We need a drone for crews who inspect pipelines, power lines and large sites. Make it a tailless flying wing that takes off and lands vertically, then flies along the line on its wing. It carries up to 0.6 kg of camera or sensor, looking down. A flight is 25 minutes on the wing plus about a minute of hovering in all. Crews make eight flights a day from a van with no mains supply, with ten minutes between flights. They already own 44.4 V packs and depot chargers, so the main supply has to be 44.4 V.

It has to fit a space 2.2 m wide and half a metre high, standing ready on its own feet. I want it at 7 kg without payload or fuel, because one person lifts it out. Fully loaded it should still have net lift of 1.25 times its weight, and the controls must still work at 25 m/s. It should survive coming down at 1 m/s on hard ground. It lives outdoors, in summer sun and passing showers. People stand close by, so no bare spinning blade tips, please.

We'd build 40 a year. It's a middle-priced machine: cost counts, but not ahead of getting the camera home. We're a small prototype workshop. We have no laminating room, and 40 a year won't pay for hard moulds.

---

## What the flight asks for

I reckon with 8.9 kg in the air: about 8.05 kg of aircraft, 0.6 kg of payload and 0.22 kg of fuel, or 87 N. The load cases are full thrust in hover, a 3 g pull-up, and a landing at 1 m/s. Axes: x forward from the masts, y left, z up.

## Lifting and cruising with the same rotors

| Choice | Option | At the brief's limits | Result |
|---|---|---|---|
| Lift | Tail-sitter | About 810 mm long, so 0.8 m tall when standing | Too tall |
| | Fixed lift rotors and a pusher | A fifth motor; four stopped rotors drag in cruise | Loses endurance |
| | One 430 mm tilting rotor a side | Twice the disc area, but 60 mm above the pivot it strikes the swept leading edge, and nothing on its mast cancels its torque | Loses |
| | Two 305 mm rotors on one axis a side | Torques cancel on the mast | Chosen |
| Energy | Battery only | 25 min at 17 A plus 1 min at 103 A is 8.8 Ah, about 2.5 kg | A fresh pack each flight |
| | 5 Ah battery, generator, fuel | Also about 2.5 kg | Chosen: refuel and go |
| Tilting | Whole mast | Axis 135 above the floor, rotor radius 152.5 | Strikes the ground when tilted for a check before take-off |
| | Servo at the mast's top | Servo and gears stand out in the rain | Loses |
| | Servo in the wing, link in the mast | Only the head tilts | Chosen |

Rotors in a pair turn opposite ways. When the head tilts at 260 deg/s, each answers with roughly 2.5 N m of gyroscopic torque, and the two cancel in the spindle.

The price is the wing below. Half of each wake falls on it, which I estimate takes back 37% of the thrust. Each pair must therefore give 87 / 0.63 / 2 = 69 N in hover.

## Rotors and motors

Each rotor has 30 blades covering seven tenths of the disc, inside a 0.9 mm rim. A propeller of this diameter with a tenth of the disc covered would have to turn about √7 = 2.6 times as fast at the same lift coefficient. At 5,200 rpm the rim runs at 83 m/s, and its own hoop stress is 1,000 × 83² = 6.9 MPa; printed nylon breaks at about 48 when cool. The blades' pull, heat, creep and fatigue have yet to be reckoned, and a warm rotor spun faster than this, before release.

Hover needs an estimated 2.2 N m per rotor, against 2.3 rated. The weight still to be added may use that up, so the torque must be measured and, if it is higher, a larger motor fitted. A 150 rpm/V motor gives 0.064 N m/A, so hover takes 34 A. The 50 A limit leaves 3.1 N m after losses and gives an estimated 98 N per pair.

Both stators sit on one fixed 17 mm spindle. The upper motor's wires run up its bore and leave between the motors.

## Tilting from 15° aft to 90° forward

The thrust line passes 20 mm behind the pivot. This keeps the play on one side and asks 69 × 0.020 = 1.4 N m in hover, or 2.0 at full thrust. The joint is rated 2, with 5.7 peak. The head's weight adds to this part-way over, so transition draws on the peak rating.

A 4 N m servo drives 28 teeth against 42. The 105° of travel takes 158° of the servo's 180°; a ratio of 2 would need 210°. At the servo's limit the teeth carry 4 / 0.014 = 286 N, about 135 MPa at the pinion's root over 6 mm of face.

The crank and head have equal throws of 11.5 mm, so the link keeps them parallel. The effective lever is shortest at full aft, 6.5 mm, where peak torque puts 870 N in the link.

At 90° the lower rotor's rear face is 63 mm ahead of the leading edge at the mast. The swept edge comes closer inboard.

## A wing without laminate

Bought carbon tubes carry the bending, plywood ribs hold the shape, and thin formed skins close it. At full thrust the main spar sees at most 98 N × 0.5 m = 49 N m. A 25 × 23 tube has 435 mm³, so that is 113 MPa. A 3 g pull-up asks less: 1.5 × 87 N a side at about 0.37 m is 48 N m, before the rotor heads' weight is taken off.

The wing's outer part hangs on a 12 mm tube that overlaps the main spar between two ribs. A routed spruce bar closes the trailing edge and runs out to the full span.

Six panels, three a side, act as elevons. Each is a nose box with ribs under film, on a cassette with its own servo. A 10 mm arm on a 16 mm horn turns 0.5 N m rated into 0.8 at neutral. I estimate 0.7 N m of air load at 25 m/s.

## Landing on springs

The three printed legs are leaf springs, estimated at 9.4 N/mm for each main leg and 7.5 for the nose leg. Together, 26 N/mm stops 8.9 kg from 1 m/s in about 22 mm, at nearly 7 times its weight. The legs are laid out for 30 mm.

## Pieces

| Pieces | Material | Process | What it asks of the shape |
|---|---|---|---|
| Skins | ASA 0.5 | Formed, routed | Open shells, trimmed afterwards |
| Ribs, webs, keels, bulkheads, floor, doublers | Plywood 2; yoke ribs 3 | Laser | Flat, with tabs and slots |
| Trailing bar | Spruce 6 | Routed | Grain along the span |
| Tips, edge strips, nose block, covers, liner, gusset, panels, cassettes, legs and their blocks, battery door, wire guides, small brackets | PA12 | Powder printing | Ways out for powder |
| Rotors | PA12 | Printed, bored, balanced | Cups for balancing putty |
| Yokes, mast feet, forks, heads | 7075-T6 | Milled | Bearing seats cut in line |
| Cranks, spindles, carriers, bells, spacers | 7075-T6 | Turned | Seats in one chucking |
| Sector wheels; pinions | 7075-T6; stainless 303 | Turned, hobbed | Hob run-out |
| Tilt links | 6061-T6 | Laser, reamed | Flat |
| Hatches, bearing keepers; engine hood | 5052-H32 | Laser; hood also bent | Flat blanks |
| Pivot shafts; hinge pins | Stainless 303; 304 | Turned; sawn | Plain round stock |
| Power board, hub boards | FR4 | Etched, parts placed | Clear space round the screw holes |

At 40 a year nothing here needs a hard mould. Tubes, bearings, servos, motors, controllers, generator, battery and avionics are bought.

## Supply, wires and air

A twelve-cell pack buffers a 900 W generator. The bus carries an estimated 103 A in hover and 181 A at peak; the pack can give 5 × 45 = 225 A. The arming plug is rated only 110 A, 200 at peak, which leaves little to spare in hover: its heating must be measured, and decides whether it must be a larger one. A removable arming plug cuts every drive; the engine has its own ignition switch.

Six phase wires climb each mast beside the link. A guide grips them at the top, and free loops above it unroll as the head tilts, so nothing slides.

The engine's fan draws through an opening in the wing's back and slots in the hatch, and blows out below. Rain leaves by the same slots and by two 6 mm drains. The speed controllers lie over windows in their hatches.

## Building and opening it

1. Build the tilt drives on the bench.
2. Join bulkheads, keels and floor on the spars, thread on the wings' ribs, webs, drives and tips, and bond all this on a flat board, with a ground bar through both cranks.
3. Lay the cables, then close the lower and upper skins.
4. Slide in the panel cassettes and bond the trailing bar.
5. Add masts, heads and mast covers, then legs and hatches.

The battery comes out with its door on two thumb screws. Equipment comes down with its hatch. Changing a lower rotor means lifting off the upper motor first.

## Check against the brief

- **Payload 0.6 kg:** included in the 8.9 kg; to be tested.
- **25 minutes:** to be tested. Flight and hover with the generator at full output take 0.9 × 26 / 60 = 0.39 kWh, so 0.22 kg of fuel requires 0.56 kg/kWh or better. That fills the 0.3 l tank; a thirstier engine needs a bigger tank.
- **Eight flights without mains:** to be tested. A minute of hover takes (103 − 20) / 60 = 1.4 Ah from the pack, and cruise returns 1.25 to 2.5 Ah. Refuelling and checks within ten minutes have to be timed.
- **44.4 V:** met for the supply; whether the crews' present packs fit is to be tested. A pack must measure 92 × 144 × 53 mm and carry the blade plug.
- **Width and height:** met without the guards asked for below, at 2,000 and 427 mm. A rotor's edge passes 491 mm while tilting.
- **7 kg:** missed, at an estimated 8.05 kg. Battery, generator, motors, controllers, servos, spars and avionics alone weigh about 4.1 kg. I see no cheap way to shed 1.05 kg, so I ask the buyer: may one person lift out 8.05 kg, plus what the changes below add?
- **Net lift 1.25:** to be tested; 2 × 98 × 0.63 / 87 gives 1.4.
- **Control at 25 m/s:** to be tested.
- **Landing at 1 m/s:** to be tested. Fully lowered panels hang 16 mm above the floor and would strike it within the 22 mm of travel, so the flight controller must be set to hold them up.
- **Sun:** missed. The wing is finished in white, which takes up roughly 0.3 of the sun's heat where dark grey takes up 0.9, but the unreinforced skins will still wrinkle in strong sun. They need stiffeners bonded inside; a heated sample must settle the spacing, and weight will rise.
- **Showers:** to be tested.
- **No bare tips:** met by the rim, though blades can still be reached from above and below. A wire guard round each pair, fixed to the head and tilting with it, must keep hands off blades and turning rims; its weight, lost thrust, drag in cruise, height and clearance to the wing have to be worked out.
- **No laminating, no hard moulds:** met; the carbon is bought as tube, and 40 pairs of skins can be formed over wood.
- **Cost:** not costed; a set has to be priced at 40 a year.
- **Camera home:** missed if a rotor stops, as shown below; what a stuck tilt drive or a stopped engine does is still to be worked out.

Two weak spots remain. Hovering lasts only a few minutes. If one rotor stops, its partner gives about 49 × 0.63 = 31 N net, and that side needs 44 N. Each motor and controller must therefore hold its side alone: at least 44 / 0.63 = 70 N from one rotor, plus what the stopped one blocks, to be measured. That costs weight and current.

Still missing from the model that follows:

- **Guards and one-rotor lift:** both hold up release, because people stand close by.
- **Stiffeners in the skins:** hold up release, because it lives outdoors.
- **Weight:** waits for the buyer's answer; lift, balance, the load on the tilt drives, cruise, recharging and landing must be reckoned again with what is added.

design.py (build123d, millimetres) builds the pieces and their assembly, and ends with product, the parts list, where each made piece names the folder of its shop programs. Its other words: bodies: what moves as one, the first standing still; joins: how the copies of a body hold; joints: a tree, each at 0 in the pose drawn; loops: pins that close a linkage; couples: gears, screws, belts and cables; cables: drawn only; order: each copy with the way it comes from, and how far; show: about six seconds of the product at work; yearly: how many are made in a year; spec: the ratings, loads, sizes and flows of such a product; drives: what moves each axis; tools: tool points with their payload; balances: it walks, flies, swims or balances. Part 1 of 4:

FILE: design.py
"""Flying-wing VTOL drone with two coaxial tilt rotors and a series-hybrid supply."""
import functools
import math

from build123d import *


# Wing coordinates: x forward, y to the left, z = 0 on the chord plane, x = 0 at the masts' feet.
SIDES = (1, -1)
SPAN = 2000
INCIDENCE = 3.5
SHAFT_Z = 9  # the main spar and the tilt drives' crank shafts
SHAFT_HEIGHT = 135  # above the floor, which the lowered panels clear

# Wing
NOSE_X, LEAD_SWEEP = 325, 32
TAIL_X, TRAIL_SWEEP = -338, 7
BLEND = 60
ROOT_HEIGHT, TIP_HEIGHT = 86, 29
TIP_Y = 745
AEROFOIL = [(0, 0), (0, 0.54), (0.1, 1.08), (0.3, 1.3), (0.6, 0.86), (1, 0)]
BELLY, TIP_BELLY, KINK_Y = 24, 15, 520  # flat underside
CHIN, RAMP_X, TIP_RAMP_X = 60, -115, -205
SKIN = 0.5
BOND, SEAM = 0.15, 0.09
SKIN_STATIONS = (180, 300, 420, 530, 640)
PLY, YOKE_PLY = 2, 3
NOSE_LAP, LAP_WALL, RIB_BLUNT = 7, 0.85, 7  # both skins lap on a strip inside the leading edge
TAIL_TOP, TAIL_BOTTOM, TAIL_TRIM = 2.9, 3.6, 3
FLOOR_Z = SKIN - BELLY
TRIM_RADIUS = 3.2
TIP_TAIL_X, TIP_WALL, TIP_LIP = -313, 0.85, 8
TIP_ROOT, TIP_STEP = 5, 33
TIP_ROWS = [(NOSE_X - math.tan(math.radians(LEAD_SWEEP)) * (TIP_Y + TIP_ROOT), TIP_TAIL_X, 1, 0),  # front, rear, share of the height, droop
            (-163, -313, 0.88, 0.35), (-184, -313, 0.75, 0.52), (-204, -311, 0.6, 0.55), (-225, -303, 0.44, 0.45), (-248, -282, 0.2, 0.2)]

# Bays: inner y, outer y, upper lip x, hinge x, hinge z, panel chord
BAYS = [(158, 318, -190, -160, -11, 185), (331, 491, -232, -184, -11, 185), (503, TIP_Y, -270, -240, -9, 150)]
PANEL_UP, PANEL_DOWN = 22, 28
PANEL_NOSE, PANEL_TAIL, PANEL_WALL, PANEL_GAP = 6, 1.2, 0.8, 1
PANEL_BOX, PANEL_RIB, PANEL_PITCH, PANEL_STRIP, FILM, FILM_LAP = 42, 1.1, 33, 10, 0.1, 8  # ribs under covering film
BAR_GAP, BAR_THICK, BAR_EDGE, BAR_CORNER = 2, 6, 1.5, 3.5
BAR_CENTRE_X, BAR_NECK, BAR_END_X, BAR_END_R = -335, (-416, 765), -428, 15
GUSSET_X, GUSSET_HALF = -297, 62

# Frame
MAIN_SPAR_X, MAIN_SPAR_D = -95, 25
FRONT_SPAR_X, FRONT_SPAR_Z, FRONT_SPAR_D = 57, 30, 20
OUTER_SPAR_X, OUTER_SPAR_Z, OUTER_SPAR_D, OUTER_SPAR_END = -160, 5, 12, 750
SPAR_WALL, SPAR_PLAY = 1, 0.2
NOSE_RIB_Y, OUTER_RIB_Y = 559, 689
YOKE_RIB_END = -125
NOSE_BULKHEAD_X, FIREWALL_X, REAR_BULKHEAD_X = 160, 33, -121
KEEL_Y, KEEL_ARCH = 75, 44
TAB, TAB_PLAY = 12, 0.2
RIB_RIM = 9
LEAD_HOLE = (-127, 21, 14)  # x, z, diameter
FIREWALL_HOLE = (130, 8, 16)  # y, z, diameter

# Mast covers: blends on the leading edge, under which the masts' feet are unscrewed
COVER_OPENING, COVER_LAP, COVER_WALL, COVER_Y = -32, 8, 0.85, (494, 590)
COVER_SEAT, COVER_SCREWS, COVER_PAD = -47, [(-37, 504), (-37, 518)], -25

# Dorsal opening
INLET_X, INLET_LENGTH, INLET_WIDTH, INLET_FLOOR = -88, 44, 190, 27
INLET_WALL, INLET_RIM, INLET_REAR_RIM = 0.9, 14, 34
INLET_SCREWS = [(-137, 0), (-137, 42)]
INLET_SEAT_Z = 61
DRAIN_AT, DRAIN_D = (-114, 146), 6  # rain from the opening leaves at the belly's lowest corners, before the rear bulkhead
RECEIVER_AT, RECEIVER = (-166, 21, 22), (40, 40, 12)

# Hatches
HATCH, HATCH_LIP, HATCH_PLAY = 1, 12, 0.4
PAYLOAD_BAY, ENGINE_BAY, BAY_HALF = (49, 149), (-80, 19), 123
DRIVE_BAY_Y, DRIVE_BAY_REAR, DRIVE_BAY_SET = (337, 472), -100, 78
M3_CLEAR, TEE_D = 3.4, 4
DOOR_X, DOOR_EAR, DOOR_FLANGE, DOOR_WALL = (NOSE_BULKHEAD_X + PLY, 258.5), (208, 97), 2.5, 0.9
DOOR_SCREWS = [(198, s * 87) for s in SIDES]
HOOD, HOOD_SHEET, HOOD_BEND, HOOD_FOOT, HOOD_HOLE = (78, 144, 76), 0.4, 0.5, 11, 8
HOOD_SCREWS = (50, 157)

# Legs
MAIN_LEG, NOSE_LEG = (MAIN_SPAR_X, 297), (269, 0)
MAIN_RAKE, NOSE_RAKE = -30, 0
LEG_FLANGE, LEG_SCREW, FOOT_D, FOOT_H = 5, 14, 16, 5
MAIN_BOW, NOSE_BOW, MAIN_W, NOSE_W = 70, 65, 20, 13  # each leg is a leaf spring with 30 of stroke: enough for a landing at 1.2 m/s
LEG_ROOT, LEG_HIP, LEG_KNEE, LEG_TOE = 11, 10.5, 12, 4
LEG_BEND, LEG_EDGE, LEG_EAR, KNEE_DROP = 9, 1.5, 4.5, 0.4  # radii, and the knee's place as a share of the height
LEG_WALL, LEG_SIDES, LEG_ESCAPE, LEG_HOLLOWS = 1.8, (2.2, 1.2), 4, [(0.25, 0.92), (0.05, 0.54)]  # thigh and shin; each hollow's ends are shares of its length
LEG_BLOCK, LEG_BEAM = (26, 14), (10, 9)
NOSE_PAD, NOSE_WALL = (19, 41, 5.5), 1.1

# Masts and rotors: heights above the crank shaft in the mast's foot
MAST_Y, MAST_D, MAST_HOLE = 500, 30, 31.6
TILT_AFT, TILT_FORWARD, OVERTRAVEL = 15, 90, 2
ROTOR_Z = (196, 268)
ROTOR_D, HUB_D, HUB_HIGH = 305, 70, 24
BLADES, BLADE_FILL, BLADE_TOP, BLADE_BOTTOM = 30, 0.7, 4, -4
CONE_D, CONE_TOP, ROTOR_WALL, ROOT_BAND = 110, 9, 0.9, 1.6
BLADE_STATIONS = [(CONE_D / 2 - 3, 1.8), (100, 0.85), (ROTOR_D / 2, 0.8)]  # radius, thickness
LIMITER, LIMITER_FLANGE, TRIM_CUP, TRIM_CUPS = (4.5, 3.2, 5), (7, 0.8), 4, 8
PRESS, LIGHT_PRESS = 0.02, 0.012

# Mast's foot and fork: y runs outboard from the mast's axis
FOOT_BOTTOM, FOOT_TOP, MAST_TOP, SPIGOT, SPIGOT_BORE = -17.5, 22, 104, 18, 25.8
SPIGOT_D = MAST_D - 2 * SPAR_WALL - 0.1
BLOCK_REAR, BLOCK_TOP, BLOCK_Y, BLOCK_BLEND, POCKET_Y, POCKET_PLAY = -27, 12.5, 11.5, 10.5, 8, 1.75
MAST_PIN, MAST_PIN_HOLE = 3, 3.1  # set in the joint's epoxy, the pins keep the fork square while it cures
MAST_PINS = [(0, FOOT_TOP + SPIGOT / 2), (180, MAST_TOP - SPIGOT / 2)]  # angle, height
FORK_RING, FORK_FLOOR, FORK_GAP, CHEEK, FORK_R, FORK_CORNER, FORK_NOTCH = 106.5, 114, 21, 5, 10.5, 6.5, 7
PHASE_D, PHASE_PITCH, LANE_Y, LANE_Z, BEND = 3.4, 3.5, 7.65, -23.5, 3.2  # six phase wires, three by two: under the foot, then up beside the link
GEAR_LANE = (-16, -26.5)  # x and z at which they pass the wheel's teeth
DUCT_WALL, DUCT_PLAY, DUCT_TOP, CAP_BOTTOM, GUIDE_TOP = 1.2, 0.2, 24, -28, 99
LOOP_X, LOOP_Z = (-42, -29), (110, 132)  # the free loops behind the fork, for the lower and the upper motor

# Tilt joint: a link inside the mast keeps the head parallel to the crank
PIVOT = (20, 136)  # above the centre of mass, and far enough forward for the rotors to clear the wing by 20
THROW, CRANK_DROP = 11.5, 32
LINK_T, LINK_PIN, LINK_BUSH, LINK_EYE, LINK_WIDTHS = 4, 4, 5.5, 9.5, (4.4, 7.2)
PIVOT_BEARING, PIVOT_FLANGE, PIVOT_RING, PIVOT_BORE, PIVOT_RELIEF = (8, 16, 5), (18, 1.1), (7.6, 10.2, 1), 5, (7.4, 5)
PIVOT_FACE = FORK_GAP / 2 + CHEEK + PIVOT_FLANGE[1]
HEAD_W, HEAD_TOP, HEAD_REAR, HEAD_R, HEAD_SLOT, HEAD_HOLE = 20, 151.5, -13, 9, 4.4, 11
PIVOT_SCREW_ANGLE, HEAD_SCREW_Z = 35, 145
CLAMP, CLAMP_Z, CLAMP_SCREW_Y, CLAMP_SQUEEZE = (4.5, 7), 143, 7.3, 0.4

# Rotor motor: heights from the plane of its rotor
SPINDLE_D, SPINDLE_BORE, SPINDLE_FOOT, SPINDLE_TOP = 17, 13, 138.5, 7
SPINDLE_DEPTH, SPINDLE_CUP = 93, 36
WIRE_SLOT, WIRE_SLOT_Z, GROMMET_WALL = (17, 8.5), ROTOR_Z[1] - 55.5, 0.5
SPINDLE_SLEEVE = (12.95, 12.3, 60)
ROTOR_BEARING = (17, 26, 5)
BEARING_Z = (-16.5, -2.5)
SPACER_H = BEARING_Z[1] - BEARING_Z[0] - ROTOR_BEARING[2]
OUTER_SPACER, INNER_SPACER = (25.9, 23.5), (19.6, 17.1)
BELL_D, BELL_TOP, BELL_PLATE, BELL_NECK, NECK_TOP, BELL_BOTTOM = 103, -15, 5, 29.5, 4, -30
BELL_BOSS, BELL_WEB, BELL_VENT, BELL_VENTS, VENT_PCD, ROTOR_PCD = 50, 1.5, 20, 10, 77, 42
BOSS_HOLE, BOSS_PCD, BOSS_ANGLES = 7, 40, [a for a in range(0, 360, 30) if a % 90]
MAGNET_D, MAGNET_BORE, MAGNET_H, MAGNET_Z = 101, 96, 10, -35
STATOR_D, STATOR_BORE, STATOR_H, STATOR_Z, SLOTS, COIL_R, COIL_END = 95, 74, 8, -34, 36, 42, 2.5
CARRIER_D, CARRIER_BOTTOM, CARRIER_WEB, CARRIER_SCREW_Z, CARRIER_VENT, CARRIER_PCD = 26, -44, 1.5, -39.8, 20, 48
PHASE_SOCKET, SOCKET_R, BULLET_PITCH = (12, 15, 5.5), 26, 4.5
SHAFT_RING, BORE_RING = (16.4, 19.6, 1.2), (26.8, 23.6, 1.2)  # snap rings SW 17 and SB 26: groove, free edge, thickness
RING_PLAY = 0.1
KEY_SCREW, KEY_DOG, KEY_HOLE = (5, 6), (3.5, 1.5), 3.55  # ISO 4028: the dog keys, and the shoulder behind it clamps
SPINDLE_KEYS = [(180, HEAD_SCREW_Z)] + [(0, z + CARRIER_SCREW_Z) for z in ROTOR_Z]  # angle, height

# Tilt drive: heights along the crank shaft from the yoke's inboard face
YOKE_Y, YOKE_W, YOKE_R = 437, 40, 17
CHEEKS, BOSSES, YOKE_REAR, GAP_END, GAP_CORNER = (5, 37), (8.5, 33), -82, MAIN_SPAR_X - 2, 6.5
POSTS = (-52.5, -47.5)  # behind the pinion, a post on each flank ties the cheeks together
TILT_BEARING = (15, 28, 7)
TILT_BEARING_H = (1.7, 32.9)
CRANK_BORE, CRANK_START, CRANK_COLLAR, CRANK_WEB = 12, -2, 19, 9
CRANK_RING = (14.4, 17.6, 1.2)  # snap ring SW 15
CRANK_END = MAST_Y - YOKE_Y - LINK_T / 2 - 0.5
MODULE, WHEEL_TEETH, PINION_TEETH, BACKLASH = 1, 42, 28, 0.08
GEAR_H, GEAR_W, WHEEL_HUB, WHEEL_SCREW_H = 11, 6, 25, 25
PINION_BORE, PINION_WEB, PINION_RECESS = 8, 2.5, 21
SERVO_X = -MODULE * (WHEEL_TEETH + PINION_TEETH) / 2
SERVO_CASE, SERVO_OFFSET, SERVO_HOLES, DISC_PCD = (40, 20, 38), 10, (48, 10), 14  # standard servo case
STOP_X, STOP_PIN, STOP_BUFFER, SECTOR_ROOT = 19.5, 6, 7, 14
TILT_MID, CRANK_TURN = (TILT_FORWARD - TILT_AFT) / 2, INCIDENCE - CRANK_DROP
SECTOR_HALF = (TILT_FORWARD + TILT_AFT) / 2 + OVERTRAVEL + math.degrees(math.asin(STOP_BUFFER / 2 / STOP_X))
WHEEL_KEY = 135  # wheel and crank have one key hole for the left wing and one for the right
CRANK_KEY = WHEEL_KEY - TILT_MID - CRANK_TURN
KEEPER, FOOT_SCREWS, M4_CLOSE = 1.5, [(-22, -3.8), (-22, 3.8)], 4.2
FOOT_DOWELS, DOWEL, DOWEL_OUT, SEAT_STEP = [(-21, -10.5), (-21, 10.5)], (3, 14), 7, (0.2, 2)
BLOCK_FACE = YOKE_Y + YOKE_W + KEEPER - MAST_Y
YOKE_BOLTS = [(-77, -13), (-77, 13)]
SERVO_SCREWS = [(SERVO_X - SERVO_OFFSET + i * SERVO_HOLES[0] / 2, j * SERVO_HOLES[1] / 2) for i in (1, -1) for j in (1, -1)]

# Panel cassette: from the hinge
CASSETTE_W, CASSETTE_X, CASSETTE_T, CASSETTE_Z, CASSETTE_WALL = 80, 8, 2, (-6, 31), 1.2
WEB_X = CASSETTE_X + CASSETTE_T
LUGS, LUG_W, HINGE_PIN, HINGE_BUSH = (-36, 6, 36), 5, 2, 3.5
CASSETTE_SCREWS, WINDOW = [(-29, 16), (29, 16)], (48, -2.5, 28)
MINI_AT, MINI_CASE, MINI_HOLES = (38, -1, 6), (30, 12, 28), (-25, 10)
HORN, ARM, HORN_Y, ARM_T, EYE_W, BALL_D = 16, 10, 13.5, 2.5, 4, 4.8

# Equipment
BATTERY_X, BATTERY, DECK_Z, STRAP_Y, STRAP_W = 210, (92, 144, 53), -15, 42, 16
BATTERY_PLUG_AT, BATTERY_PLUG, BATTERY_SOCKET, BATTERY_SCREWS = (172, -12), (10, 26, 8), (18, 44, 21), 34
BATTERY_BLADE, SWELL = (7, 1.5, 10), 3.5  # the socket leaves the cells room to swell
PITOT_X, PITOT_Z, PITOT_D, PITOT_L, BARB, HOSE_Z = 284, -5, 4, 70, (2, 8), 45
POWER_AT, POWER_BOARD, POWER_HOLES = (99, 85), (96, 72), (88, 64)
HUB_AT, HUB_BOARD, HUB_HOLES = (-10, 361), (36, 42), [(0, -17), (0, 17)]
PCB, BOARD_CORNER, STANDOFF, STANDOFF_D = 1.6, 3, 8, 4.2
SOCKET_AT, CAMERA_AT, PILOT_AT, RADIO_AT = (79, 19), (128, 26), (80, -14), (129, -18)
REGULATOR_AT, COMPUTER_AT = (100, -50), (100, -93.5)
CAMERA_LIP_SCREWS = [(x, CAMERA_AT[1]) for x in (PAYLOAD_BAY[0] - HATCH_LIP / 2, PAYLOAD_BAY[1] + HATCH_LIP / 2)]  # they hold the hatch in line with the payload
ARMING_PLUG, ARMING_SOCKET = (28, 12, 12), (32, 16, 20)
PILOT_HOLES, GENERATOR_HOLES, MOUNT_H = (44, 28), (54, 116), 8
GENERATOR_AT, TANK_AT, TANK = (-22, 36), (-24, -82), (76, 66, 68)
IGNITION_AT, MASTER_AT = (-71, -42), (60, 39)
TANK_STRAPS, FILLER, TANK_VENT, TANK_SENDER, TANK_NIPPLE = (-22, 22), 10, (0, -20, 5), (0, -8), 4
ESC_AT, ESC = [(-63, 356), (-63, 391)], (67, 31, 12)
SCREW_PAIRS = {"socket": 44, "camera": 32, "radio": 26, "regulator": 58, "computer": 70, "esc": 50}
CRANK, CARBURETTOR, ENGINE_CONTROL, AIR_DUCT = (-34, 33), (3, -43, 51), (-18, 58, 23), (26, 44)  # y, z; fuel inlet; sockets; y, width

# Plugs: on the two boards, and on top of the bought units
LEAD_PITCH, LEAD_DRILL, XT60_PITCH = 14, 4.4, 7.2
POWER_PLUGS = {"battery": (32, -22), "arming": (-8, -22), "generator": (0, 30), "regulator": (18, 1), "pilot": (31.5, -4), "computer": (43.3, -4), "master": (15.5, 9),
               "left lower": (-18, 14), "left upper": (-18, 25), "right lower": (-18, 3), "right upper": (-18, -8)}
HUB_PLUGS = {"supply": (13.5, -14.5), "loom": (13.5, 0), "esc": [(-7, -17.5), (-14, -17.5)], "panel": [(-11.5, y) for y in (-11, -4, 3)], "tilt": (-10.5, 12.6)}
PILOT, COMPUTER, REGULATOR, RADIO, CAMERA = (54, 39, 14), (85, 56, 18), (70, 28, 14), (36, 24, 10), (40, 40, 28)
PILOT_PLUGS = {"receiver": (-18, -12), "tank": (-18, 0), "engine": (-18, 12), "computer": (-6, -12), "pitot": (-6, 12),
               "right": (6, -12), "left": (6, 12), "radio": (18, -12), "supply": (18, 12)}
COMPUTER_PLUGS = {"pilot": (-18, 20), "camera": (20, 20), "supply": (34, 20)}
REGULATOR_PLUGS = {"supply": (28, 0), "left": (10, 7), "right": (10, -7)}
ESC_PLUGS = {"supply": (-10, 0), "signal": (7, 0), "phases": (24, 0)}
RADIO_PLUG, CAMERA_PLUG, RECEIVER_PLUG, PLUG_H = (-6, 0), (-2, -10), (4, 0), 3

STANCE = Pos(0, 0, SHAFT_HEIGHT) * Rot(0, -INCIDENCE, 0) * Pos(0, 0, -SHAFT_Z)
UP = (Align.CENTER, Align.CENTER, Align.MIN)
DOWN = (Align.CENTER, Align.CENTER, Align.MAX)


# ---------------------------------------------------------------- the wing's surface
def tan(degrees):
    return math.tan(math.radians(degrees))


def polar(r, degrees):
    return r * math.cos(math.radians(degrees)), r * math.sin(math.radians(degrees))


def grid(size):
    return [(i * size[0] / 2, j * size[1] / 2) for i in (1, -1) for j in (1, -1)]


def both(points):
    return [(x, s * y) for s in SIDES for x, y in points]


def station(y):
    """Distance from the centre line, rounded where the two halves blend."""
    return abs(y) if abs(y) >= BLEND else (BLEND + y * y / BLEND) / 2


def lead(y):
    return NOSE_X - tan(LEAD_SWEEP) * station(y)


def trail(y):
    return TAIL_X - tan(TRAIL_SWEEP) * station(y)


def nose_set(y):
    """How much further back than its thickness a wall ends at the swept leading edge."""
    return math.hypot(1, tan(LEAD_SWEEP) * min(abs(y) / BLEND, 1))


def upper_poles(y, wall=0.0):
    """The upper side's Bezier curve at y, wall inside the outer surface."""
    height = ROOT_HEIGHT + (TIP_HEIGHT - ROOT_HEIGHT) * station(y) / TIP_Y
    inward = [(nose_set(y), 0), (nose_set(y), 0.7), (0.3, 1.15), (0, 1), (0, 1), (0, 1)]
    return [[(lead(y) + (trail(y) - lead(y)) * t - wall * a, height * h + TAIL_TOP * t - wall * b) for (t, h), (a, b) in zip(AEROFOIL, inward)]]


def lower_poles(y, wall=0.0):
    """The underside's three Bezier curves at y: chin, flat and ramp."""
    out = max(abs(y) - KINK_Y, 0) / (TIP_Y - KINK_Y)
    z = wall - BELLY - (TIP_BELLY - BELLY) * out
    ramp, nose = RAMP_X + (TIP_RAMP_X - RAMP_X) * out, lead(y) - wall * nose_set(y)
    chin, run = lead(y) - CHIN + 10 * out, ramp - trail(y)
    return [[(nose, 0), (nose, 0.6 * z), (lead(y) - 0.4 * CHIN, z), (chin, z)], [(chin, z), (ramp, z)],
            [(ramp, z), (ramp - 0.25 * run, z), (ramp - 0.6 * run, wall - 5), (trail(y), wall - TAIL_BOTTOM)]]


def reach(poles, x):
    """Where a Bezier curve passes x: its parameter and its height."""
    low, high = 0.0, 1.0
    for _ in range(48):
        s, row = (low + high) / 2, poles
        while len(row) > 1:
            row = [(a[0] + (b[0] - a[0]) * s, a[1] + (b[1] - a[1]) * s) for a, b in zip(row, row[1:])]
        low, high = (s, high) if row[0][0] > x else (low, s)
    return s, row[0][1]


def on_curves(curves, x):
    return reach(next((c for c in curves if c[-1][0] <= x), curves[-1]), x)[1]


def top(x, y, wall=SKIN + BOND):
    return on_curves(upper_poles(y, wall), x)


def bottom(x, y, wall=SKIN + BOND):
    return on_curves(lower_poles(y, wall), x)


def edges_of(curves, place):
    return [Edge.make_bezier(*(place(*p) for p in c)) if len(c) > 2 else Edge.make_line(*(place(*p) for p in c)) for c in curves]


def closed(y, first, second):
    """The section at y between two chains of curves that both run from nose to tail."""
    ends = [[first[-1][-1], second[-1][-1]]] + ([[second[0][0], first[0][0]]] if first[0][0] != second[0][0] else [])
    return Wire(edges_of(first + ends[:1] + [c[::-1] for c in second[::-1]] + ends[1:], lambda x, z: (x, y, z)))


def spanwise(section, stations):
    """Lofts through the stations of one half and of its mirror: straight outside, one arc across the centre."""
    runs = [(s * a, s * b) for s in SIDES for a, b in zip(stations, stations[1:])] + [(-BLEND, 0, BLEND)]
    return [Solid.make_loft([section(y) for y in run], ruled=len(run) == 2) for run in runs]


def wing_body(wall, y0, y1):
    """The solid wing between two stations on one straight run."""
    return Solid.make_loft([closed(y, upper_poles(y, wall), lower_poles(y, wall)) for y in (y0, y1)], ruled=True)


def nose_body(wall, half):
    """The solid centre body, so far to each side."""
    return spanwise(lambda y: closed(y, upper_poles(y, wall), lower_poles(y, wall)), (BLEND, half))


def crown(wall):
    """What lies under the upper surface of the centre body."""
    return spanwise(lambda y: closed(y, upper_poles(y, wall), [[(lead(y), -10), (trail(y), -10)]]), (BLEND, BAYS[0][0]))


def bar_front(bay):
    return bay[3] - bay[5] - BAR_GAP


def rectangle(x0, x1, y0, y1):
    return [(x0, y0), (x1, y0), (x1, y1), (x0, y1)]


def outline(points, radius=0.0):
    """A flat face through the points, with rounded corners."""
    if sum(a[0] * b[1] - b[0] * a[1] for a, b in zip(points, points[1:] + points[:1])) < 0:
        points = points[::-1]
    face = Face(Wire.make_polygon(points))
    return face.fillet_2d(radius, face.vertices()) if radius else face


def wrapped(*discs):
    """The face inside a band that is drawn round discs (x, y, radius), counter-clockwise; a radius of 0 is a corner, a negative one a hollow."""
    pairs, edges = list(zip(discs, discs[1:] + discs[:1])), []
    normals = [math.degrees(math.atan2(b[1] - a[1], b[0] - a[0]) - math.acos(round((a[2] - b[2]) / math.dist(a[:2], b[:2]), 9))) for a, b in pairs]
    rim = lambda disc, angle: Vector(disc[:2]) + Vector(polar(disc[2], angle))
    for (a, b), before, after in zip(pairs, normals[-1:] + normals, normals):
        if a[2]:
            edges.append(Edge.make_three_point_arc(*(rim(a, before + (after - before) % math.copysign(360, a[2]) * k / 2) for k in range(3))))
        if (rim(b, after) - rim(a, after)).length > 0.001:
            edges.append(Edge.make_line(rim(a, after), rim(b, after)))
    return Face(Wire(edges))


# ---------------------------------------------------------------- skins
def trailing_scrap(apex):
    """What is trimmed off a skin's trailing edge, up to x = apex on the centre line."""
    half = [(trail(y) + TAIL_TRIM, y) for y in (GUSSET_HALF, TIP_Y + 10)] + [(-SPAN / 4, TIP_Y + 10)]
    face = outline([(x, -y) for x, y in half[::-1]] + [(apex, 0)] + half)
    return face.fillet_2d(TRIM_RADIUS, face.vertices().sort_by(Axis.X)[-1:])


def shared_scrap(fronts, lean):
    """The six bays from their front edges aft, the openings under the mast covers, and the holes for the masts, which lean in the wing."""
    bays = [rectangle(-SPAN / 4, x, s * bay[0], s * (bay[1] + 20 * (bay[1] == TIP_Y))) for s in SIDES for bay, x in zip(BAYS, fronts)]
    covers = [rectangle(COVER_OPENING, MAST_D, s * MAST_Y, s * COVER_Y[1]) for s in SIDES]
    return [outline(points, TRIM_RADIUS) for points in bays + covers] + [Pos(lean, s * MAST_Y) * Face(Wire.make_circle(MAST_HOLE / 2)) for s in SIDES]


def inlet_plan(grow, radius):
    return outline(rectangle(INLET_X - INLET_LENGTH / 2 - grow, INLET_X + INLET_LENGTH / 2 + grow, -INLET_WIDTH / 2 - grow, INLET_WIDTH / 2 + grow), radius)


def bay_plan(bay, grow):
    """A centre hatch's opening, grown all round."""
    return outline(rectangle(bay[0] - grow, bay[1] + grow, -BAY_HALF - grow, BAY_HALF + grow), 6 + grow)


def drive_corners(grow, side=1):
    y0, y1 = DRIVE_BAY_Y[0] - grow, DRIVE_BAY_Y[1] + grow
    front = [(lead(y) - DRIVE_BAY_SET + grow * nose_set(y), side * y) for y in (y0, y1)]
    return [(DRIVE_BAY_REAR - grow, side * y0), *front, (DRIVE_BAY_REAR - grow, side * y1)]


def drive_plan(grow, side=1):
    return outline(drive_corners(grow, side), 4 + grow / 2)


def bay_screws(bay):
    ends = [(x, s * (BAY_HALF - 35)) for x in (bay[0] - HATCH_LIP / 2, bay[1] + HATCH_LIP / 2) for s in SIDES]
    return ends + [(sum(bay) / 2, s * (BAY_HALF + HATCH_LIP / 2)) for s in SIDES]


def drive_screws():
    a, b, c, d = drive_corners(HATCH_LIP / 2)
    return [(a[0] + 16, a[1]), (b[0] - 26, b[1]), (c[0] - 8, c[1]), (d[0] + 16, d[1])]


def door_opening():
    """From the payload hatch forward: the door's ears, the battery, and the pad for the nose leg."""
    pad = (NOSE_LEG[0] + NOSE_PAD[0] / 2 + HATCH_PLAY, NOSE_PAD[1] / 2 + HATCH_PLAY)
    half = [(PAYLOAD_BAY[1] + HATCH_LIP / 2, DOOR_EAR[1]), DOOR_EAR, (DOOR_EAR[0], KEEL_Y), (DOOR_X[1], KEEL_Y), (DOOR_X[1], pad[1]), pad]
    return outline(half + [(x, -y) for x, y in half[::-1]], TRIM_RADIUS)


def leg_screws():
    return [(x, y + s * LEG_SCREW) for x, y in (NOSE_LEG, MAIN_LEG, (MAIN_LEG[0], -MAIN_LEG[1])) for s in SIDES]


def upper_scrap():
    return [trailing_scrap(GUSSET_X), *shared_scrap([bay[2] for bay in BAYS], 0.3), inlet_plan(INLET_WALL + 0.3, 4.3)]


def lower_scrap():
    hatches = [bay_plan(bay, HATCH_LIP) for bay in (PAYLOAD_BAY, ENGINE_BAY)] + [drive_plan(HATCH_LIP, s) for s in SIDES]
    return [trailing_scrap(TAIL_X), *shared_scrap([bay[3] + WEB_X for bay in BAYS], -1.1), *hatches, door_opening()]


def make_upper_skin():
    with BuildPart() as part:
        add(spanwise(lambda y: closed(y, upper_poles(y), upper_poles(y, SKIN)), (BLEND, *SKIN_STATIONS, TIP_Y - BOND)))
        split(bisect_by=Plane.XY.offset(SEAM))
        extrude(upper_scrap(), ROOT_HEIGHT, dir=(0, 0, 1), mode=Mode.SUBTRACT)
        with Locations(*INLET_SCREWS):
            Cylinder(M3_CLEAR / 2, ROOT_HEIGHT, align=UP, mode=Mode.SUBTRACT)
    return part.part


def make_lower_skin():
    with BuildPart() as part:
        add(spanwise(lambda y: closed(y, lower_poles(y), lower_poles(y, SKIN)), (BLEND, KINK_Y, TIP_Y - BOND)))
        split(bisect_by=Plane.XY.offset(-SEAM), keep=Keep.BOTTOM)
        extrude(lower_scrap(), 2 * BELLY, dir=(0, 0, -1), mode=Mode.SUBTRACT)
        with Locations(*leg_screws()[2:], *both(COVER_SCREWS)):
            Cylinder(M3_CLEAR / 2, 2 * BELLY, align=DOWN, mode=Mode.SUBTRACT)
        with Locations(*both([DRAIN_AT])):
            Cylinder(DRAIN_D / 2, 2 * BELLY, align=DOWN, mode=Mode.SUBTRACT)
        with Locations((lead(0), 0, PITOT_Z)):
            Cylinder(PITOT_D / 2 + 0.1, 20, rotation=(0, 90, 0), mode=Mode.SUBTRACT)
    return part.part


def up_to(curves, x):
    """A chain of Bezier curves, cut off at x."""
    row, kept = curves[-1], []
    s = reach(row, x)[0]
    while row:
        kept.append(row[0])
        row = [(a[0] + (b[0] - a[0]) * s, a[1] + (b[1] - a[1]) * s) for a, b in zip(row, row[1:])]
    return curves[:-1] + [kept]


def tip_body(wall):
    """The wing's last section, cut off blunt at the rear and shrunk from row to row."""
    root, sections = TIP_Y + TIP_ROOT, []
    for k, (front, rear, full, droop) in enumerate(TIP_ROWS):
        y = root + k * TIP_STEP - wall * (TIP_ROOT - 0.4 if k == 0 else 2 if k == len(TIP_ROWS) - 1 else k / 4)
        share = lambda x: (lead(root) - x) / (lead(root) - TIP_TAIL_X)
        sides = []
        for poles, way in ((upper_poles(root), 1), (lower_poles(root), -1)):
            shrunk = lambda x, z: (front - 2 * wall + (rear - front + 3 * wall) * share(x), way * max(abs(z) * full * (1 - droop * share(x) ** 2) - wall, 0.1 * abs(z)))
            sides.append([[shrunk(*p) for p in curve] for curve in up_to(poles, TIP_TAIL_X)])
        sections.append(closed(y, *sides))
    return Solid.make_loft(sections)


@functools.cache
def make_left_tip():
    bar = bar_front(BAYS[2])
    with BuildPart() as part:
        # its root is the outer wall of the last bay, and laps on the trailing bar
        add(wing_body(0, TIP_Y, TIP_Y + TIP_ROOT))
        split(bisect_by=Plane.YZ.offset(bar - 22))
        with Locations((bar, TIP_Y, BAR_THICK / 2)):
            Box(60, 20, 20, align=(Align.MAX, Align.CENTER, Align.MAX), mode=Mode.SUBTRACT)
        add(tip_body(0))
        add(tip_body(TIP_WALL), mode=Mode.SUBTRACT)
        with BuildPart(mode=Mode.SUBTRACT):  # the wall behind it is hollow from below
            add(wing_body(0, TIP_Y + 1, TIP_Y + TIP_ROOT - 1).moved(Pos(0, 0, -1.2)))
            extrude(outline(rectangle(bar + 2, TIP_TAIL_X - 2, TIP_Y, SPAN / 2)), BELLY, both=True, mode=Mode.INTERSECT)
        with BuildPart():  # lip that is bonded inside the skins
            add(wing_body(SKIN + BOND, TIP_Y - TIP_LIP, TIP_Y))
            hollow = lambda y: closed(y, *(up_to(poles(y, SKIN + BOND + PLY), BAYS[2][3]) for poles in (upper_poles, lower_poles)))
            add(Solid.make_loft([hollow(TIP_Y - TIP_LIP - 1), hollow(TIP_Y + 1)], ruled=True), mode=Mode.SUBTRACT)
            split(bisect_by=Plane.YZ.offset(BAYS[2][3] + WEB_X + PLY + 1))
        with Locations(Plane.XZ.offset(-TIP_Y)):  # socket for the outer spar, and powder holes
            with Locations((OUTER_SPAR_X, OUTER_SPAR_Z, 8)):
                Cylinder(OUTER_SPAR_D / 2 + 1.5, 9, align=DOWN)
                Cylinder((OUTER_SPAR_D + SPAR_PLAY) / 2, OUTER_SPAR_END - TIP_Y + 8.5, align=DOWN, mode=Mode.SUBTRACT)
            with Locations((-185, 6), (-208, 6)):
                Cylinder(8, 2 * TIP_ROOT, mode=Mode.SUBTRACT)
    return part.part


def make_right_tip():
    return mirror(make_left_tip(), Plane.XZ)


def outer_body(wall, y0, y1):
    """The solid wing between two stations on either side of the underside's kink."""
    return [wing_body(wall, y0, KINK_Y), wing_body(wall, KINK_Y, y1)]


@functools.cache
def make_left_inner_strip():
    y0, y1 = KEEL_Y + PLY + BOND, MAST_RIB_Y - 1
    with BuildPart() as part:
        add(wing_body(SKIN + BOND, y0, y1))
        add(wing_body(SKIN + BOND + LAP_WALL, y0 - 1, y1 + 1), mode=Mode.SUBTRACT)
        extrude(outline([(lead(y) + x, y) for x, y in ((5, y0 - 1), (5, y1 + 1), (-20, y1 + 1), (-20, y0 - 1))]), NOSE_LAP, both=True, mode=Mode.INTERSECT)
    return part.part


def make_right_inner_strip():
    return mirror(make_left_inner_strip(), Plane.XZ)


@functools.cache
def make_left_outer_strip():
    y0, y1 = COVER_Y[0], TIP_Y - TIP_LIP - BOND
    with BuildPart(mode=Mode.PRIVATE) as kept:  # the lap, and a band behind the mast cover's opening
        extrude(outline([(lead(y) + x, y) for x, y in ((5, KINK_Y), (5, y1 + 1), (-20, y1 + 1), (-20, KINK_Y))]), NOSE_LAP, both=True)
        extrude(outline(rectangle(COVER_SEAT, 0, y0 - 1, y1)), ROOT_HEIGHT, both=True)
        split(bisect_by=Plane.YZ.offset(COVER_OPENING - HATCH_PLAY), keep=Keep.BOTTOM)
    with BuildPart(mode=Mode.PRIVATE) as hollow:
        add(outer_body(SKIN + BOND + LAP_WALL, y0 - 1, y1 + 1))
        with Locations(*[(x, y, FLOOR_Z + 9) for x, y in COVER_SCREWS]):
            Cylinder(3, BELLY, align=DOWN, mode=Mode.SUBTRACT)
    with BuildPart() as part:
        add(outer_body(SKIN + BOND, y0, y1))
        add(kept.part, mode=Mode.INTERSECT)
        add(hollow.part, mode=Mode.SUBTRACT)
        with Locations(*COVER_SCREWS):
            Cylinder(0.9, BELLY, align=DOWN, mode=Mode.SUBTRACT)
    return part.part


def make_right_outer_strip():
    return mirror(make_left_outer_strip(), Plane.XZ)


@functools.cache
def make_left_mast_cover():
    rear, (y0, y1), r = COVER_OPENING - COVER_LAP - 2, COVER_Y, MAST_HOLE / 2
    plan = outline(rectangle(rear, MAST_D, y0, y1 + 10))
    with BuildPart() as part:
        add(outer_body(-BOND - COVER_WALL, y0, y1))
        with Locations(*[(x, y, COVER_PAD) for x, y in COVER_SCREWS]):  # seats for two screws underneath
            Cylinder(3.5, 6, align=UP)
        extrude(plan.fillet_2d(6, plan.vertices().group_by(Axis.X)[0]), ROOT_HEIGHT, both=True, mode=Mode.INTERSECT)
        add(outer_body(-BOND, y0 - 1, y1 + 1), mode=Mode.SUBTRACT)
        with BuildSketch(Plane(Pos(0, MAST_Y, SHAFT_Z) * Rot(0, INCIDENCE, 0))):  # it slides off outboard
            Circle(r)
            add(outline(rectangle(-r, 2 * r, -r, 0)))
        extrude(amount=ROOT_HEIGHT, both=True, mode=Mode.SUBTRACT)
        with Locations(*COVER_SCREWS):
            Cylinder(1.2, 2 * BELLY, align=DOWN, mode=Mode.SUBTRACT)
    return part.part


def make_right_mast_cover():
    return mirror(make_left_mast_cover(), Plane.XZ)


def make_nose_block():
    """Ties the keels together, carries the nose leg and the pitot probe, and backs the leading edge between the strips."""
    rear, web = DOOR_X[1] + HATCH_PLAY, 12
    with BuildPart(mode=Mode.PRIVATE) as lap:
        add(nose_body(SKIN + BOND, KEEL_Y + PLY))
        extrude(outline(rectangle(rear, NOSE_X, -ROOT_RIB_Y, ROOT_RIB_Y)), NOSE_LAP, both=True, mode=Mode.INTERSECT)
        add(nose_body(SKIN + BOND + LAP_WALL, ROOT_RIB_Y), mode=Mode.SUBTRACT)
    with BuildPart() as part:
        extrude(outline(rectangle(rear, rear + NOSE_WALL, -KEEL_Y, KEEL_Y)), ROOT_HEIGHT, both=True)
        for s in SIDES:
            extrude(Pos(0, 0, web) * outline(rectangle(rear, NOSE_X, s * web, s * (web + NOSE_WALL))), -2 * BELLY)
            extrude(outline(rectangle(rear, rear + 7, s * (KEEL_Y - NOSE_WALL), s * KEEL_Y)), ROOT_HEIGHT, both=True)
        with Locations((PITOT_X, 0, PITOT_Z)):
            Box(9, 2 * web, PITOT_D + 3, align=(Align.MIN, Align.CENTER, Align.CENTER))
        with BuildPart(mode=Mode.INTERSECT):
            add(nose_body(SKIN + BOND + 0.02, ROOT_RIB_Y))
        add(lap.part)
        with BuildSketch(Plane.XY.offset(-BELLY)):
            with Locations(NOSE_LEG):
                RectangleRounded(*NOSE_PAD[:2], TRIM_RADIUS)
            add(outline(rectangle(rear, NOSE_LEG[0], -NOSE_PAD[1] / 2, NOSE_PAD[1] / 2)))
        extrude(amount=NOSE_PAD[2])
        with Locations(*[(x, y, -BELLY) for x, y in leg_screws()[:2]]):
            Cylinder(2, NOSE_PAD[2], align=UP, mode=Mode.SUBTRACT)  # for M3 heat-set inserts
        for x, z, d, length in ((PITOT_X, PITOT_Z, PITOT_D + 0.2, PITOT_L), (rear, PITOT_Z + 2, 2 * web - 2, 5), (rear, HOSE_Z - 1, 7, 5)):
            with Locations((x, 0, z)):  # probe, a window to its barb, and the hose's way
                Cylinder(d / 2, length, rotation=(0, 90, 0), mode=Mode.SUBTRACT)
    return part.part


def bar_plan():
    steps = [(BAR_CENTRE_X, GUSSET_HALF), (BAR_CENTRE_X, BAYS[0][0])]
    for bay, end in zip(BAYS, (BAYS[1][0], BAYS[2][0], TIP_Y + TIP_ROOT)):
        steps += [(bar_front(bay), steps[-1][1]), (bar_front(bay), end)]
    with BuildSketch() as plan:
        with BuildLine():
            Polyline((GUSSET_X + 5, 0), *steps, BAR_NECK, (BAR_END_X, SPAN / 2), (trail(SPAN / 2), SPAN / 2), (trail(BLEND), BLEND), (trail(BLEND), 0), close=True)
        make_face()
        fillet(plan.vertices().group_by(Axis.Y)[-1], BAR_END_R)
        hollow = [(BAR_CENTRE_X, GUSSET_HALF), BAR_NECK] + [(bar_front(bay), bay[0]) for bay in BAYS]
        fillet([v for v in plan.vertices() if any(math.dist((v.X, v.Y), p) < 0.01 for p in hollow)], BAR_CORNER)
        mirror(about=Plane.XZ)
    return plan.sketch


def make_trailing_bar():
    with BuildPart() as part:
        extrude(bar_plan(), BAR_THICK / 2, both=True)
        fillet(part.edges().group_by(Axis.Z)[-1], BAR_EDGE)
    return part.part


def make_tail_gusset():
    rear = trail(GUSSET_HALF) + TAIL_TRIM
    plan = outline([(GUSSET_X - 0.5, 0), (rear, GUSSET_HALF - 0.7), (rear, 0.7 - GUSSET_HALF)])
    with BuildPart() as part:
        add(crown(-0.6))
        extrude(plan.fillet_2d(TRIM_RADIUS, plan.vertices().sort_by(Axis.X)[-1:]), BELLY, mode=Mode.INTERSECT)
        with BuildPart():  # ledge on which the skin is bonded
            add(crown(SKIN + BOND))
            half = [(GUSSET_X - 1, 12), (BAR_CENTRE_X + 8, GUSSET_HALF), (rear + 4, GUSSET_HALF)]
            extrude(outline(half + [(x, -y) for x, y in half[::-1]]), BELLY, mode=Mode.INTERSECT)
        split(bisect_by=Plane.XY.offset(BAR_THICK / 2))
        with BuildPart(mode=Mode.SUBTRACT):  # hollow from below
            add(crown(SKIN + BOND + 1))
            half = [(GUSSET_X - 2, 9), (BAR_CENTRE_X + 6, GUSSET_HALF - 3), (BAR_CENTRE_X - 2, GUSSET_HALF - 3)]
            extrude(outline(half + [(x, -y) for x, y in half[::-1]]), BELLY, mode=Mode.INTERSECT)
    return part.part


def make_dorsal_liner():
    rear, front = INLET_X - INLET_LENGTH / 2, INLET_X + INLET_LENGTH / 2
    half = INLET_WIDTH / 2 + INLET_RIM
    with BuildPart() as part:
        add(crown(-BOND - INLET_WALL))
        add(crown(-BOND), mode=Mode.SUBTRACT)
        extrude(outline(rectangle(rear - INLET_REAR_RIM, front + INLET_RIM, -half, half), 20), ROOT_HEIGHT, mode=Mode.INTERSECT)
        with BuildPart():
            add(crown(-BOND - INLET_WALL / 2))
            extrude(inlet_plan(INLET_WALL, 4), ROOT_HEIGHT, mode=Mode.INTERSECT)
            split(bisect_by=Plane.XY.offset(INLET_FLOOR - INLET_WALL))
        with BuildPart():
            with Locations(*[(x, y, INLET_SEAT_Z) for x, y in INLET_SCREWS]):
                Cylinder(4, 8, align=DOWN)
            add(crown(-BOND - INLET_WALL / 2), mode=Mode.SUBTRACT)
        extrude(Pos(0, 0, INLET_FLOOR) * inlet_plan(0, 4 - INLET_WALL), ROOT_HEIGHT, mode=Mode.SUBTRACT)
        with BuildSketch(Plane.XY.offset(INLET_FLOOR)):  # cooling air passes down to the engine
            with Locations((INLET_X - 3, 0)), GridLocations(1, 14, 1, 13):
                SlotOverall(32, 10)
        extrude(amount=-2 * INLET_WALL, mode=Mode.SUBTRACT)
        with Locations(*INLET_SCREWS):
            Cylinder(M3_CLEAR / 2, ROOT_HEIGHT, align=UP, mode=Mode.SUBTRACT)
    return part.part


def make_receiver_bracket():
    x, y, z = RECEIVER_AT
    with BuildPart() as part:
        with Locations(*[(a, b, z) for a, b in INLET_SCREWS]):
            Cylinder(4, ROOT_HEIGHT, align=UP)
        add(Compound(crown(SKIN + BOND)[-1:]), mode=Mode.INTERSECT)
        extrude(Pos(0, 0, z) * outline(rectangle(x - RECEIVER[0] / 2 - 2, INLET_SCREWS[0][0] + 5, y - 26, y + 26), 5), -2)
        with Locations(*[(a, b, z - 2) for a, b in INLET_SCREWS]):
            Cylinder(1.2, ROOT_HEIGHT, align=UP, mode=Mode.SUBTRACT)
    return part.part


# ---------------------------------------------------------------- ribs and webs
def rib_plan(y, front=None, rear=None, bar=None, thickness=PLY):
    """The section inside the skins at a rib's outboard face, blunt behind the nose strip; with bar, its tail laps on the trailing bar."""
    wall = SKIN + BOND / 2  # the bond line widens inboard, where the wing is thicker
    upper, lower = upper_poles(y + thickness, wall), lower_poles(y + thickness, wall)
    section = Face(Wire(edges_of(upper + [[upper[0][-1], lower[-1][-1]]] + lower, lambda x, z: (x, z, 0))))
    with BuildSketch() as plan:
        add(section)
        add(outline(rectangle(rear or trail(y) + 12, front or lead(y + thickness) - RIB_BLUNT, -ROOT_HEIGHT, ROOT_HEIGHT)), mode=Mode.INTERSECT)
        if bar:
            add(outline(rectangle(-SPAN / 2, bar, -BELLY, BAR_THICK / 2)), mode=Mode.SUBTRACT)
    return plan.sketch


def openings(y, spans):
    """Lightening holes and cable ways between pairs of x."""
    rim = lambda x: (bottom(x, y + PLY) + RIB_RIM, top(x, y + PLY) - RIB_RIM)
    return [outline([(a, rim(a)[0]), (b, rim(b)[0]), (b, rim(b)[1]), (a, rim(a)[1])], 6) for a, b in spans]


def tab_slot(x, z):
    return outline(rectangle(x - TAB_PLAY / 2, x + PLY + TAB_PLAY / 2, z - (TAB + TAB_PLAY) / 2, z + (TAB + TAB_PLAY) / 2))


def web_slot(bay):
    return tab_slot(bay[3] + WEB_X, SHAFT_Z)


def spar_holes(*which):
    spars = {"main": (MAIN_SPAR_X, SHAFT_Z, MAIN_SPAR_D), "front": (FRONT_SPAR_X, FRONT_SPAR_Z, FRONT_SPAR_D),
             "outer": (OUTER_SPAR_X, OUTER_SPAR_Z, OUTER_SPAR_D), "leads": LEAD_HOLE}
    return [Pos(x, z) * Face(Wire.make_circle((d + SPAR_PLAY) / 2)) for x, z, d in (spars[name] for name in which)]


def cut_sheet(plan, cuts=(), holes=(), thickness=PLY):
    """A flat piece: its outline, less cut-outs and round holes (x, y, diameter)."""
    with BuildPart() as part:
        with BuildSketch():
            add(plan)
            if cuts:
                add(cuts, mode=Mode.SUBTRACT)
            for x, y, d in holes:
                with Locations((x, y)):
                    Circle(d / 2, mode=Mode.SUBTRACT)
        extrude(amount=thickness, dir=(0, 0, 1))
    return part.part


ROOT_RIB_Y, INNER_RIB_Y, MAST_RIB_Y = BAYS[0][0] - PLY, BAYS[0][1], BAYS[1][1]


def make_root_rib():
    slots = [web_slot(BAYS[0]), *(tab_slot(x, 0) for x in (NOSE_BULKHEAD_X, FIREWALL_X, REAR_BULKHEAD_X))]
    holes = openings(ROOT_RIB_Y, [(-74, -28), (-20, 24), (76, 146), (172, 202)])
    return cut_sheet(rib_plan(ROOT_RIB_Y, rear=BAR_CENTRE_X - 10, bar=BAR_CENTRE_X), spar_holes("main", "front") + slots + holes)


def make_keel():
    """Carries the battery and the nose leg on the nose bulkhead and the front spar, and arches over the payload bay."""
    ring, rear = FRONT_SPAR_D / 2 + 5, FIREWALL_X + PLY
    arch = [(rear - 1, FRONT_SPAR_Z - ring), (FRONT_SPAR_X + ring - 6, FRONT_SPAR_Z - ring), (FRONT_SPAR_X + ring, FRONT_SPAR_Z - 5), (FRONT_SPAR_X + ring, KEEL_ARCH), (DOOR_X[0], KEEL_ARCH)]
    seat = [(DOOR_X[0], FLOOR_Z + PLY), (floor_edge(KEEL_Y) + 1, FLOOR_Z + PLY), (floor_edge(KEEL_Y) + 1, -2 * BELLY), (rear - 1, -2 * BELLY)]
    window = outline([(174, -11), (246, -8), (246, 22), (174, 38)], 8)
    return cut_sheet(rib_plan(KEEL_Y, rear=rear), spar_holes("front") + [outline(arch + seat), window])


def make_inner_rib():
    holes = openings(INNER_RIB_Y, [(-74, -24), (-16, 38), (75, 98)])
    return cut_sheet(rib_plan(INNER_RIB_Y, bar=bar_front(BAYS[0])), spar_holes("main", "front", "leads") + [web_slot(BAYS[0]), web_slot(BAYS[1])] + holes)


def upright(face):
    """A face that is drawn on the mast, as it lies on a rib."""
    return Pos(0, SHAFT_Z) * Rot(0, 0, -INCIDENCE) * face


def servo_window(play):
    x = SERVO_X - SERVO_OFFSET
    return outline(rectangle(x - SERVO_CASE[0] / 2 - play, x + SERVO_CASE[0] / 2 + play, -SERVO_CASE[1] / 2 - play, SERVO_CASE[1] / 2 + play), 2 + play)


def make_yoke_rib():
    y, half = YOKE_Y - YOKE_PLY, 1.5 * PHASE_PITCH + 1
    seat = outline(rectangle(YOKE_RIB_END - 1, lead(y) - CHIN + 2, -BELLY - 1, FLOOR_Z + PLY))
    notch = upright(outline(rectangle(GEAR_LANE[0] - half, GEAR_LANE[0] + half, -2 * BELLY, GEAR_LANE[1] + PHASE_PITCH + 0.5), 2))  # holds the phase wires down
    holes = [(0, SHAFT_Z, 22)] + [(x, z + SHAFT_Z, M3_CLEAR) for x, z in SERVO_SCREWS + YOKE_BOLTS]
    plan = rib_plan(y, rear=YOKE_RIB_END, thickness=YOKE_PLY)
    return cut_sheet(plan, spar_holes("main") + [seat, notch, Pos(0, SHAFT_Z) * servo_window(0.3)], holes, YOKE_PLY)


def make_mast_rib():
    cuts = spar_holes("main", "outer", "leads") + [web_slot(BAYS[1]), web_slot(BAYS[2])] + openings(MAST_RIB_Y, [(-74, -40)])
    fork = [rectangle(BLOCK_REAR - BOND, 0, FOOT_BOTTOM - BOND, BLOCK_TOP + BOND), rectangle(-MAST_HOLE / 2, 60, -60, 60)]  # its nose clears the mast's foot
    return cut_sheet(rib_plan(MAST_RIB_Y, bar=bar_front(BAYS[1])), cuts + [upright(outline(points)) for points in fork])

def make_nose_rib():
    cuts = spar_holes("main", "outer", "leads") + openings(NOSE_RIB_Y, [(-217, -174), (-75, -57)])
    return cut_sheet(rib_plan(NOSE_RIB_Y, front=COVER_SEAT - 1, rear=BAYS[2][3] + WEB_X + PLY), cuts)


def make_outer_rib():
    return cut_sheet(rib_plan(OUTER_RIB_Y, rear=BAYS[2][3] + WEB_X + PLY), spar_holes("outer") + openings(OUTER_RIB_Y, [(-217, -174)]))


def make_bay_wall(k):
    """The inboard wall of bay k."""
    return cut_sheet(rib_plan(BAYS[k][0] - PLY, front=BAYS[k][3] + WEB_X, bar=bar_front(BAYS[k - 1])))


def make_middle_bay_wall():
    return make_bay_wall(1)


def make_outer_bay_wall():
    return make_bay_wall(2)


def cross_plan(x, y0, y1, tabs, tab_z, base=None):
    """A spanwise wall from x to x + PLY, drawn in y and z, with tabs at the ends named."""
    ys = [y0 + (y1 - y0) * k / 10 for k in range(11)]
    upper = [(y, min(top(x, y), top(x + PLY, y))) for y in ys]
    lower = [(y, base or max(bottom(x, y), bottom(x + PLY, y))) for y in ([y0, KINK_Y, *ys[2:]] if y0 < KINK_Y < y1 else ys)]
    with BuildSketch() as plan:
        with BuildLine():
            Spline(*upper)
            Polyline(upper[-1], *(lower[::-1] if y0 < KINK_Y < y1 else (lower[-1], lower[0])), upper[0])
        make_face()
        for y in tabs:
            with Locations((y, tab_z)):
                Rectangle(2 * PLY, TAB)
    return plan.sketch


def make_web(k):
    y0, y1, _, x, z, _ = BAYS[k]
    start, middle = (BAYS[k - 1][1] + PLY if k else y0), (y0 + y1) / 2
    window = outline(rectangle(middle - WINDOW[0] / 2, middle + WINDOW[0] / 2, z + WINDOW[1], z + WINDOW[2]), 2)
    plan = cross_plan(x + WEB_X, start, y1, (start, y1) if y1 < TIP_Y else (start,), SHAFT_Z)
    return cut_sheet(plan, [window], [(middle + a, z + b, TEE_D) for a, b in CASSETTE_SCREWS])


def make_inner_web():
    return make_web(0)


def make_middle_web():
    return make_web(1)


def make_outer_web():
    return make_web(2)


def bulkhead_plan(x, base=None):
    return cross_plan(x, -ROOT_RIB_Y, ROOT_RIB_Y, (-ROOT_RIB_Y, ROOT_RIB_Y), 0, base)


def make_firewall():
    return cut_sheet(bulkhead_plan(FIREWALL_X, FLOOR_Z + PLY), holes=[(s * FIREWALL_HOLE[0], *FIREWALL_HOLE[1:]) for s in SIDES])


BATTERY_TOP = DECK_Z + BATTERY[2]
BATTERY_SCREW_Z, BATTERY_LEAD_Z = BATTERY_TOP + 12, BATTERY_TOP + 17


def make_nose_bulkhead():
    y = BATTERY_PLUG_AT[1]
    notches = [outline(rectangle(s * (KEEL_Y - TAB_PLAY / 2), s * (KEEL_Y + PLY + TAB_PLAY / 2), KEEL_ARCH, ROOT_HEIGHT)) for s in SIDES]
    windows = [outline(rectangle(a, b, -8, high), 10) for a, b, high in ((-62, -5, 32), (5, 62, 32), (-138, -90, 46), (90, 138, 46))]
    leads = outline(rectangle(y - 11.5, y + 11.5, BATTERY_LEAD_Z - 4.5, BATTERY_LEAD_Z + 4.5), 4)
    holes = [(y + s * BATTERY_SCREWS / 2, BATTERY_SCREW_Z, M3_CLEAR) for s in SIDES] + [(-2 * y, HOSE_Z, 6)]
    return cut_sheet(bulkhead_plan(NOSE_BULKHEAD_X, FLOOR_Z + PLY), notches + windows + [leads], holes)


def make_rear_bulkhead():
    return cut_sheet(bulkhead_plan(REAR_BULKHEAD_X), [outline(rectangle(y - 30, y + 30, -12, 44), 10) for y in (-108, -36, 36, 108)])


def make_engine_hood():
    """Walls the engine off from the tank, the skin and the firewall; it is open at the rear, where the fan draws."""
    (length, width, height), t = HOOD, HOOD_SHEET
    bend = HOOD_BEND + t
    with BuildPart() as part:
        with BuildSketch(Plane.YZ.offset(-length / 2)) as hat:
            half = [(width / 2 - t, height - t), (width / 2 - t, 0), (width / 2 + HOOD_FOOT, 0), (width / 2 + HOOD_FOOT, t), (width / 2, t), (width / 2, height)]
            add(outline(half + [(-y, z) for y, z in half[::-1]]))
            for radius, corners in ((HOOD_BEND, (half[0], half[4])), (bend, (half[1], half[5]))):
                fillet([v for v in hat.vertices() if any(math.dist((abs(v.X), v.Y), p) < 0.01 for p in corners)], radius)
        extrude(amount=length - bend - 1)
        with BuildSketch(Plane.XZ) as front:
            x = length / 2
            add(outline([(0, height), (0, height - t), (x - t, height - t), (x - t, 1), (x, 1), (x, height)]))
            for radius, corner in ((HOOD_BEND, (x - t, height - t)), (bend, (x, height))):
                fillet(front.vertices().sort_by_distance(corner)[0], radius)
        extrude(amount=width / 2 - bend - 1, both=True)
        with Locations(*grid(HOOD_SCREWS)):
            Cylinder(M3_CLEAR / 2, 2, mode=Mode.SUBTRACT)
        with Locations((CARBURETTOR[0], -width / 2, MOUNT_H + CARBURETTOR[2])):
            Cylinder(HOOD_HOLE / 2, 2, rotation=(90, 0, 0), mode=Mode.SUBTRACT)
    return part.part


def floor_edge(y):
    return lead(y) - CHIN - 1


def make_floor():
    half = [(ENGINE_BAY[0] - 2 * HATCH_LIP, ROOT_RIB_Y), (floor_edge(ROOT_RIB_Y), ROOT_RIB_Y), (floor_edge(KEEL_Y), KEEL_Y), (DOOR_X[0], KEEL_Y)]
    holes = [(x, y, TEE_D) for x, y in bay_screws(PAYLOAD_BAY) + bay_screws(ENGINE_BAY) + DOOR_SCREWS + CAMERA_LIP_SCREWS]
    return cut_sheet(outline(half + [(x, -y) for x, y in half[::-1]]), [bay_plan(PAYLOAD_BAY, 0), bay_plan(ENGINE_BAY, 0)], holes)


def make_hatch_doubler():
    return cut_sheet(outline(drive_corners(HATCH_LIP + 3), 3), [drive_plan(0)], [(x, y, TEE_D) for x, y in drive_screws()])


# ---------------------------------------------------------------- hatches and legs
def around(at, points):
    return [(at[0] + x, at[1] + y) for x, y in points]


def cut_out(at, length, width, radius):
    return Pos(*at) * outline(rectangle(-length / 2, length / 2, -width / 2, width / 2), radius)


def pair(at, name):
    """The two screws under a bought unit."""
    return around(at, [(s * SCREW_PAIRS[name] / 2, 0) for s in SIDES])


PAYLOAD_UNITS = {"socket": SOCKET_AT, "camera": CAMERA_AT, "radio": RADIO_AT, "regulator": REGULATOR_AT, "computer": COMPUTER_AT}
PAYLOAD_SCREWS = [p for name, at in PAYLOAD_UNITS.items() for p in pair(at, name)] + around(PILOT_AT, grid(PILOT_HOLES))
ENGINE_SCREWS = around(GENERATOR_AT, grid(GENERATOR_HOLES))
HOOD_HOLES = around(GENERATOR_AT, grid(HOOD_SCREWS))
SWITCH_HOLE = 6.2
ESC_SCREWS = [p for at in ESC_AT for p in pair(at, "esc")]


def make_payload_hatch():
    holes = [(x, y, M3_CLEAR) for x, y in bay_screws(PAYLOAD_BAY) + CAMERA_LIP_SCREWS + PAYLOAD_SCREWS] + [(x, y, STANDOFF_D) for x, y in around(POWER_AT, grid(POWER_HOLES))]
    socket = cut_out(SOCKET_AT, ARMING_SOCKET[0] + 1, ARMING_SOCKET[1] + 1, 1)
    windows = [cut_out(at, SCREW_PAIRS[name] - 12, size[1] - 12, 4) for at, name, size in ((COMPUTER_AT, "computer", COMPUTER), (REGULATOR_AT, "regulator", REGULATOR))]  # their cases cool in the open air
    return cut_sheet(bay_plan(PAYLOAD_BAY, HATCH_LIP - HATCH_PLAY), [socket, *windows], holes + [(*CAMERA_AT, 25), (*RADIO_AT, 9), (*MASTER_AT, SWITCH_HOLE)], HATCH)
